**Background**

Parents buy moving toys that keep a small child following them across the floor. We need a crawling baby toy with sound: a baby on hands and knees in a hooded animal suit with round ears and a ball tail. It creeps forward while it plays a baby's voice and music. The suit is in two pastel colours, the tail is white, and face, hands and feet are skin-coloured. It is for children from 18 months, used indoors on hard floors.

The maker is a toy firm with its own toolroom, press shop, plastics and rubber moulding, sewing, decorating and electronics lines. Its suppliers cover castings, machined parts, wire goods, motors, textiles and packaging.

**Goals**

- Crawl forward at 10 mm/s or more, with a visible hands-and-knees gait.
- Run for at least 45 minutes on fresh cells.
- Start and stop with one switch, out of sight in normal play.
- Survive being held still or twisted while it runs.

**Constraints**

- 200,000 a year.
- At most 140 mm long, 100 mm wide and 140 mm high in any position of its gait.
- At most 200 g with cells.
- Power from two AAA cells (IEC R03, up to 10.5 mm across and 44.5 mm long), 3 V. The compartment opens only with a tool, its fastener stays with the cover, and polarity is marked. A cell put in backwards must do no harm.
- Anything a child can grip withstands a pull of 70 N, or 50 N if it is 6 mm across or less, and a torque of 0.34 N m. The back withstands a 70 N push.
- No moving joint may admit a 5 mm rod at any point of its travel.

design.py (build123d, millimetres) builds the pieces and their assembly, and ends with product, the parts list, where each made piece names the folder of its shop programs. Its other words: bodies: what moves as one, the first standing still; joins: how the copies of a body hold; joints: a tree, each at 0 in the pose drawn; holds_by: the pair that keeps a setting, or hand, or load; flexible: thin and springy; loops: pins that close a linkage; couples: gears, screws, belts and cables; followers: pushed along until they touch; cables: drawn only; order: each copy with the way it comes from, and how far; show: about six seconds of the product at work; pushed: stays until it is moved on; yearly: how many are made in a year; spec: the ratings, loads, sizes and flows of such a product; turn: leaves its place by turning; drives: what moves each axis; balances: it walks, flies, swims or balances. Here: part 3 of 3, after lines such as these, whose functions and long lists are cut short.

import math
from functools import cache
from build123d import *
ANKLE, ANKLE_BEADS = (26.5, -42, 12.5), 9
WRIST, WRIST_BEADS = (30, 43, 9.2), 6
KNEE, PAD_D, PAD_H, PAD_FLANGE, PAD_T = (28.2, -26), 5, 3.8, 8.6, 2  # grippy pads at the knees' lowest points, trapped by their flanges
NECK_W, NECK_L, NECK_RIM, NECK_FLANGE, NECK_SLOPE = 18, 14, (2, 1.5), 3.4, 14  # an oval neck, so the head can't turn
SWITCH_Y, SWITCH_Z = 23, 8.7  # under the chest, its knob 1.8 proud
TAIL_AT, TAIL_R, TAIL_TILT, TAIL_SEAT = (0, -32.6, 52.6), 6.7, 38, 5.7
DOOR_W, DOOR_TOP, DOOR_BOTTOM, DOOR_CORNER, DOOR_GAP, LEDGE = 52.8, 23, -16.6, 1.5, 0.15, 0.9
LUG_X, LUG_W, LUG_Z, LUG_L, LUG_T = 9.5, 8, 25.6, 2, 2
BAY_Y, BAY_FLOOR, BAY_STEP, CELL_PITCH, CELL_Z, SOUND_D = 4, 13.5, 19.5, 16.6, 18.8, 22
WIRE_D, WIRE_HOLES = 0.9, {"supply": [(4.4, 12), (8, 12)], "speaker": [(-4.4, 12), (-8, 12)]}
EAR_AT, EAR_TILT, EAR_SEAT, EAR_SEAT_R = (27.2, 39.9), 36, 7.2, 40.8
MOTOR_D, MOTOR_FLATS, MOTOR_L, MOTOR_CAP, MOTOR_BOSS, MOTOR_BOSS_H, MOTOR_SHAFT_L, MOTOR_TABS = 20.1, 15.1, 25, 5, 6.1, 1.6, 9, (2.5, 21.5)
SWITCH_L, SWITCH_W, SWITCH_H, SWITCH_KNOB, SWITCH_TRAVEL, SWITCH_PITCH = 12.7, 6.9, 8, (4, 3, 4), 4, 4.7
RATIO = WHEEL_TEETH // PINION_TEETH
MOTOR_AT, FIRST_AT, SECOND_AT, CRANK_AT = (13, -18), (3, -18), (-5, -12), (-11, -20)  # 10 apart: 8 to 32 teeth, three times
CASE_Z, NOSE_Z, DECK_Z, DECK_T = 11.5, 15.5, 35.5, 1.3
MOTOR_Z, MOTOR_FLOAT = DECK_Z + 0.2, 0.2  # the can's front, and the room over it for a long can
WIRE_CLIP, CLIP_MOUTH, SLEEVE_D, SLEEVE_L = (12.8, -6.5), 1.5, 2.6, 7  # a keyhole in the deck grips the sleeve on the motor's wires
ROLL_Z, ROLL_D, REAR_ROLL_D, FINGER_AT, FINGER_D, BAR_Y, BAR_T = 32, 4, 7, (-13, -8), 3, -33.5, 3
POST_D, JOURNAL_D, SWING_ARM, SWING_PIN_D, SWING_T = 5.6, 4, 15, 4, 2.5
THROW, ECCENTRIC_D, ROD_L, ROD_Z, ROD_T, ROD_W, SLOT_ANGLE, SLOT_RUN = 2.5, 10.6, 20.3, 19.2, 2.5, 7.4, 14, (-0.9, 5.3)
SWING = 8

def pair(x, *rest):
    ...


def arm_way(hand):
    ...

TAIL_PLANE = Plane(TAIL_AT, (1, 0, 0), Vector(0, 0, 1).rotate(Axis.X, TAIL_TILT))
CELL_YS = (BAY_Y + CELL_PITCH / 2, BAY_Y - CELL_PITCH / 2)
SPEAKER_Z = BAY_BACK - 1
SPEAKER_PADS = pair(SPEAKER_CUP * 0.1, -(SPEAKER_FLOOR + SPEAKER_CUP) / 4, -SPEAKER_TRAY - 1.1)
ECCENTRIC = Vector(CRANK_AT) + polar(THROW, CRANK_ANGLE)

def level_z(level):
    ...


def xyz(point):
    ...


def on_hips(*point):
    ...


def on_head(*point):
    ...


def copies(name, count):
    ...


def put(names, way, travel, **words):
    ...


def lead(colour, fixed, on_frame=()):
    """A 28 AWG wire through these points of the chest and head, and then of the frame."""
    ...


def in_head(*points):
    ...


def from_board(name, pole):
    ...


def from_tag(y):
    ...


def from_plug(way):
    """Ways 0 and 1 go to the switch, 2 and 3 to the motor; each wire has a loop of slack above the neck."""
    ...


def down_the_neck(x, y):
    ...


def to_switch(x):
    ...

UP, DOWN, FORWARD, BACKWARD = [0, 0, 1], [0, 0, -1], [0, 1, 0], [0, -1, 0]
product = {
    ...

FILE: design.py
    "joints": [
        {"name": "waist swing", "type": "hinge", "on": "chest", "moves": "frame", "at": [0, 0, ROLL_Z], "axis": UP, "range": [-10 - SWING, 9.5 - SWING]},
        {"name": "hip roll", "type": "hinge", "on": "frame", "moves": "hips", "at": on_hips(0, MOTOR_AT[1], ROLL_Z), "axis": on_hips(0, 1, 0), "range": [-8, 7]},
        {"name": "crank", "type": "hinge", "on": "frame", "moves": "crank", "at": on_hips(*CRANK_AT, ROD_Z), "axis": UP},
        {"name": "big end", "type": "hinge", "on": "crank", "moves": "rod", "at": on_hips(ECCENTRIC.X, ECCENTRIC.Y, ROD_Z), "axis": UP},
        {"name": "second gear", "type": "hinge", "on": "frame", "moves": "second gear", "at": on_hips(*SECOND_AT, level_z(1)), "axis": UP},
        {"name": "first gear", "type": "hinge", "on": "frame", "moves": "first gear", "at": on_hips(*FIRST_AT, level_z(2)), "axis": UP},
        {"name": "rotor", "type": "hinge", "on": "frame", "moves": "rotor", "at": on_hips(*MOTOR_AT, DECK_Z), "axis": UP},
        {"name": "switch", "type": "slide", "on": "chest", "moves": "knob", "at": [0, SWITCH_Y, SWITCH_Z], "axis": [1, 0, 0], "range": [0, SWITCH_TRAVEL], "holds_by": ["Switch-1", "Switch knob-1"]}],
    "loops": [{"between": ["rod", "chest"], "at": [-SWING_ARM, 0, ROD_Z + ROD_T / 2], "axis": UP}],
    "followers": [{"joint": "hip roll", "between": ["Roll lever-1", "Rod-1"], "pushed": True}],
    "couples": [
        {"follows": "second gear", "drive": "crank", "ratio": -RATIO, "between": ["Compound gear-2", "Output gear-1"]},
        {"follows": "first gear", "drive": "second gear", "ratio": -RATIO, "between": ["Compound gear-1", "Compound gear-2"]},
        {"follows": "rotor", "drive": "first gear", "ratio": -RATIO, "between": ["Pinion-1", "Compound gear-1"]}],
    # Crawling takes 0.010 to 0.014 N m at the crank, and the clutch slips at 0.033. The motor would stall at 0.073 on new cells, and at 0.054 on cells of 1.1 V.
    # Gears, ramps and journals are greased.
    "drives": [{"joint": "crank", "by": ["Motor-1", "Motor shaft-1"], "rated": 0.02, "peak": 0.033, "speed": 750}],
    "balances": True,
    # One rail: 3 V from two AAA cells in series, 0.6 A at the rated torque and 1.4 A at start.
    # Plus terminal -> red wire -> board J1.1 -> resettable fuse F1 -> plug way 1 -> slide switch, the only stop -> plug way 2 -> rail; minus terminal -> black wire -> J1.2.
    # Motor: yellow and blue wires from plug ways 3 and 4, straight across the rail. Speaker: two white wires from J3, driven by the voice chip through Q1.
    # The head is wired as one module and the body as another; the keyed plug passes through the neck and joins them.
    "cables": [
        *[lead(colour, from_tag(y) + in_head((-24, y - 1, 0), (-8, -2 - 3 * k, -3), (10, -1 - 3 * k, -4.5), (20 + 3 * k, -3 - 3 * k, -3.5)) + from_board("supply", k)[::-1])
          for k, (colour, y) in enumerate(zip(("red", "black"), CELL_YS))],
        *[lead("white", from_board("speaker", k) + in_head((11 - 2 * k, -6 - 1.5 * k, -1.5 + k), (5 - 4 * k, -6 - k, 0), *[(-x, BAY_Y + y, SPEAKER_Z + z - down) for down in (3, 0.2)]))
          for k, (x, y, z) in enumerate(SPEAKER_PADS)],
        *[lead("orange", from_plug(k) + down_the_neck(4.5 - 1.5 * k, -1) + to_switch((1 - k) * SWITCH_PITCH)) for k in (0, 1)],
        *[lead(colour, from_plug(2 + k) + down_the_neck(1.5 - 1.5 * k, -1) + [(1.5 - 1.5 * k, 24, 36.5), (3 - 1.5 * k, 16, 37), (5.5 - 1.5 * k, 8, 39)],
               [(WIRE_CLIP[0] - 1.5 - 1.5 * k, 1, 41), (WIRE_CLIP[0] - 1.2 * k, -4.5, 41), *[(WIRE_CLIP[0] + (0.5 - k) * WIRE_D, WIRE_CLIP[1], z) for z in (37.8, 36.5, 30, 27)],
                (MOTOR_AT[0] - 0.8 * x, -8.5, 19), (MOTOR_AT[0] - x, MOTOR_AT[1] + MOTOR_FLATS / 2 + WIRE_D / 2, MOTOR_Z - down)])
          for k, (colour, (x, down)) in enumerate(zip(("yellow", "blue"), pair(*MOTOR_TABS)))]],
    # The body is built on its back in a nest, so that each piece lies in its seat until the screws are in.
    "order": [
        {"put": ["Upper chest-1"]},
        {"group": "back of the head", "steps": [
            {"put": ["Rear head-1"]}, put("Door nut-1", FORWARD, 30),
            *[step for plate, spring, way in (("Bridge-1", "Cell spring-1", -1), ("Spring terminal-1", "Cell spring-2", 1)) for step in (
                {"group": plate, "steps": [{"put": [plate]}, put(spring, [way, 0, 0], 5)]}, put(f"@{plate}", BACKWARD, 35))],
            put("Terminal-1", BACKWARD, 35), put("Speaker basket-1, Speaker cone-1, Speaker gasket-1, Speaker pads-1", FORWARD, 20),
            {"group": "board", "steps": [{"put": ["Board-1"]}, put("Socket-1", FORWARD, 10)]}, put("@board", FORWARD, 15), put(copies("Board screw", 2), FORWARD, 15)]},
        put("@back of the head", xyz(Vector(BACKWARD).rotate(Axis.X, -NECK_SLOPE)), 45),
        {"group": "rump", "steps": [{"put": ["Upper trousers-1"]}, put("Tail-1", on_hips(*TAIL_PLANE.z_dir), 8), put("Tail screw-1", on_hips(*-TAIL_PLANE.z_dir), 40)]},
        put("@rump", on_hips(*BACKWARD), 30),
        {"group": "drive", "steps": [
            {"put": ["Gear case-1"]}, put("Rod-1", UP, 25), put("Crank shaft-1", UP, 25), put("Crank-1", UP, 25), put("Clutch spring-1", UP, 20), put("Clutch ring-1", UP, 15),
            put("Motor-1, Motor shaft-1", UP, 30), put("Swing lever-1", UP, 25), put("Roll lever-1", UP, 25),
            put("Gear deck-1", UP, 15), put("Output gear-1", UP, 12), put(copies("Idler pin", 2), UP, 8), put("Compound gear-2", UP, 10), put("Compound gear-1", UP, 10),
            put("Pinion-1", UP, 8), put("Gear cover-1", UP, 12), put(copies("Case screw", 3), UP, 18), put("Wire sleeve-1", on_hips(*FORWARD), 6)]},
        put("@drive", DOWN, 45),
        put("Switch-1, Switch knob-1", DOWN, 15),
        put("Left hand-1, Right hand-1", DOWN, 20),
        put("Lower chest-1", DOWN, 35),
        put(copies("Chest screw", 4), DOWN, 35),
        put("Left foot-1, Right foot-1", DOWN, 20),
        {"group": "knees", "steps": [{"put": ["Lower trousers-1"]}, put(copies("Knee pad", 2), UP, 30)]},
        put("@knees", DOWN, 40),
        put(copies("Knee screw", 2), DOWN, 35),
        put("Plug-1", FORWARD, 12),
        *[step for k in (1, 2) for step in (
            {"group": f"ear {k}", "steps": [{"put": [f"Front ear-{k}"]}, put(f"Rear ear-{k}", BACKWARD, 10), put(f"Ear screw-{k}", BACKWARD, 15)]}, put(f"@ear {k}", FORWARD, 20))],
        {"group": "hood", "steps": [{"put": ["Hood-1"]}, put("Face plate-1", FORWARD, 20), put(copies("Face screw", 3), BACKWARD, 25)]},
        put("@hood", FORWARD, 30),
        put(copies("Head screw", 4), BACKWARD, 45),
        put(copies("Cell", 2), BACKWARD, 30),
        {"group": "door", "steps": [{"put": ["Door-1"]}, put("Door screw-1", BACKWARD, 15), put("Retainer-1", UP, 8)]},
        {"put": ["@door"], "turn": {"at": on_head(0, DOOR_BOTTOM - 0.6, LUG_Z + 7), "axis": [1, 0, 0], "angle": 17}, "path": [[0, -12, 0], [0, -15, 30]]}],
    "show": [{"move": {"switch": SWITCH_TRAVEL}, "seconds": 0.5}, {"move": {"crank": 2880}, "seconds": 5, "steady": True}, {"move": {"switch": 0}, "seconds": 0.5}],
    "spec": {"size": [90, 130, 125], "grams": 181, "volts": 3,
             "loads": [{"on": "Upper trousers-1", "newtons": 70, "way": DOWN, "at": on_hips(0, -15, 52)},  # a child leans on its back, or pulls at a small part
                       {"on": "Right hand-1", "newtons": 70, "way": xyz(arm_way(1)), "at": [*WRIST[:2], 4]},
                       {"on": "Right foot-1", "newtons": 70, "way": on_hips(*BACKWARD), "at": on_hips(ANKLE[0], ANKLE[1] - 8, ANKLE[2])},
                       {"on": "Knee pad-2", "newtons": 50, "way": DOWN, "at": on_hips(*KNEE, 0)},
                       {"on": "Door-1", "newtons": 70, "way": BACKWARD, "at": on_head(0, DOOR_BOTTOM + 1, LUG_Z + 8)},
                       {"on": "Tail-1", "newtons": 70, "way": on_hips(*TAIL_PLANE.z_dir), "at": on_hips(*TAIL_AT)},
                       {"on": "Rear ear-1", "newtons": 70, "way": UP, "at": on_head(-EAR_AT[0], EAR_AT[1], 0)}]}}
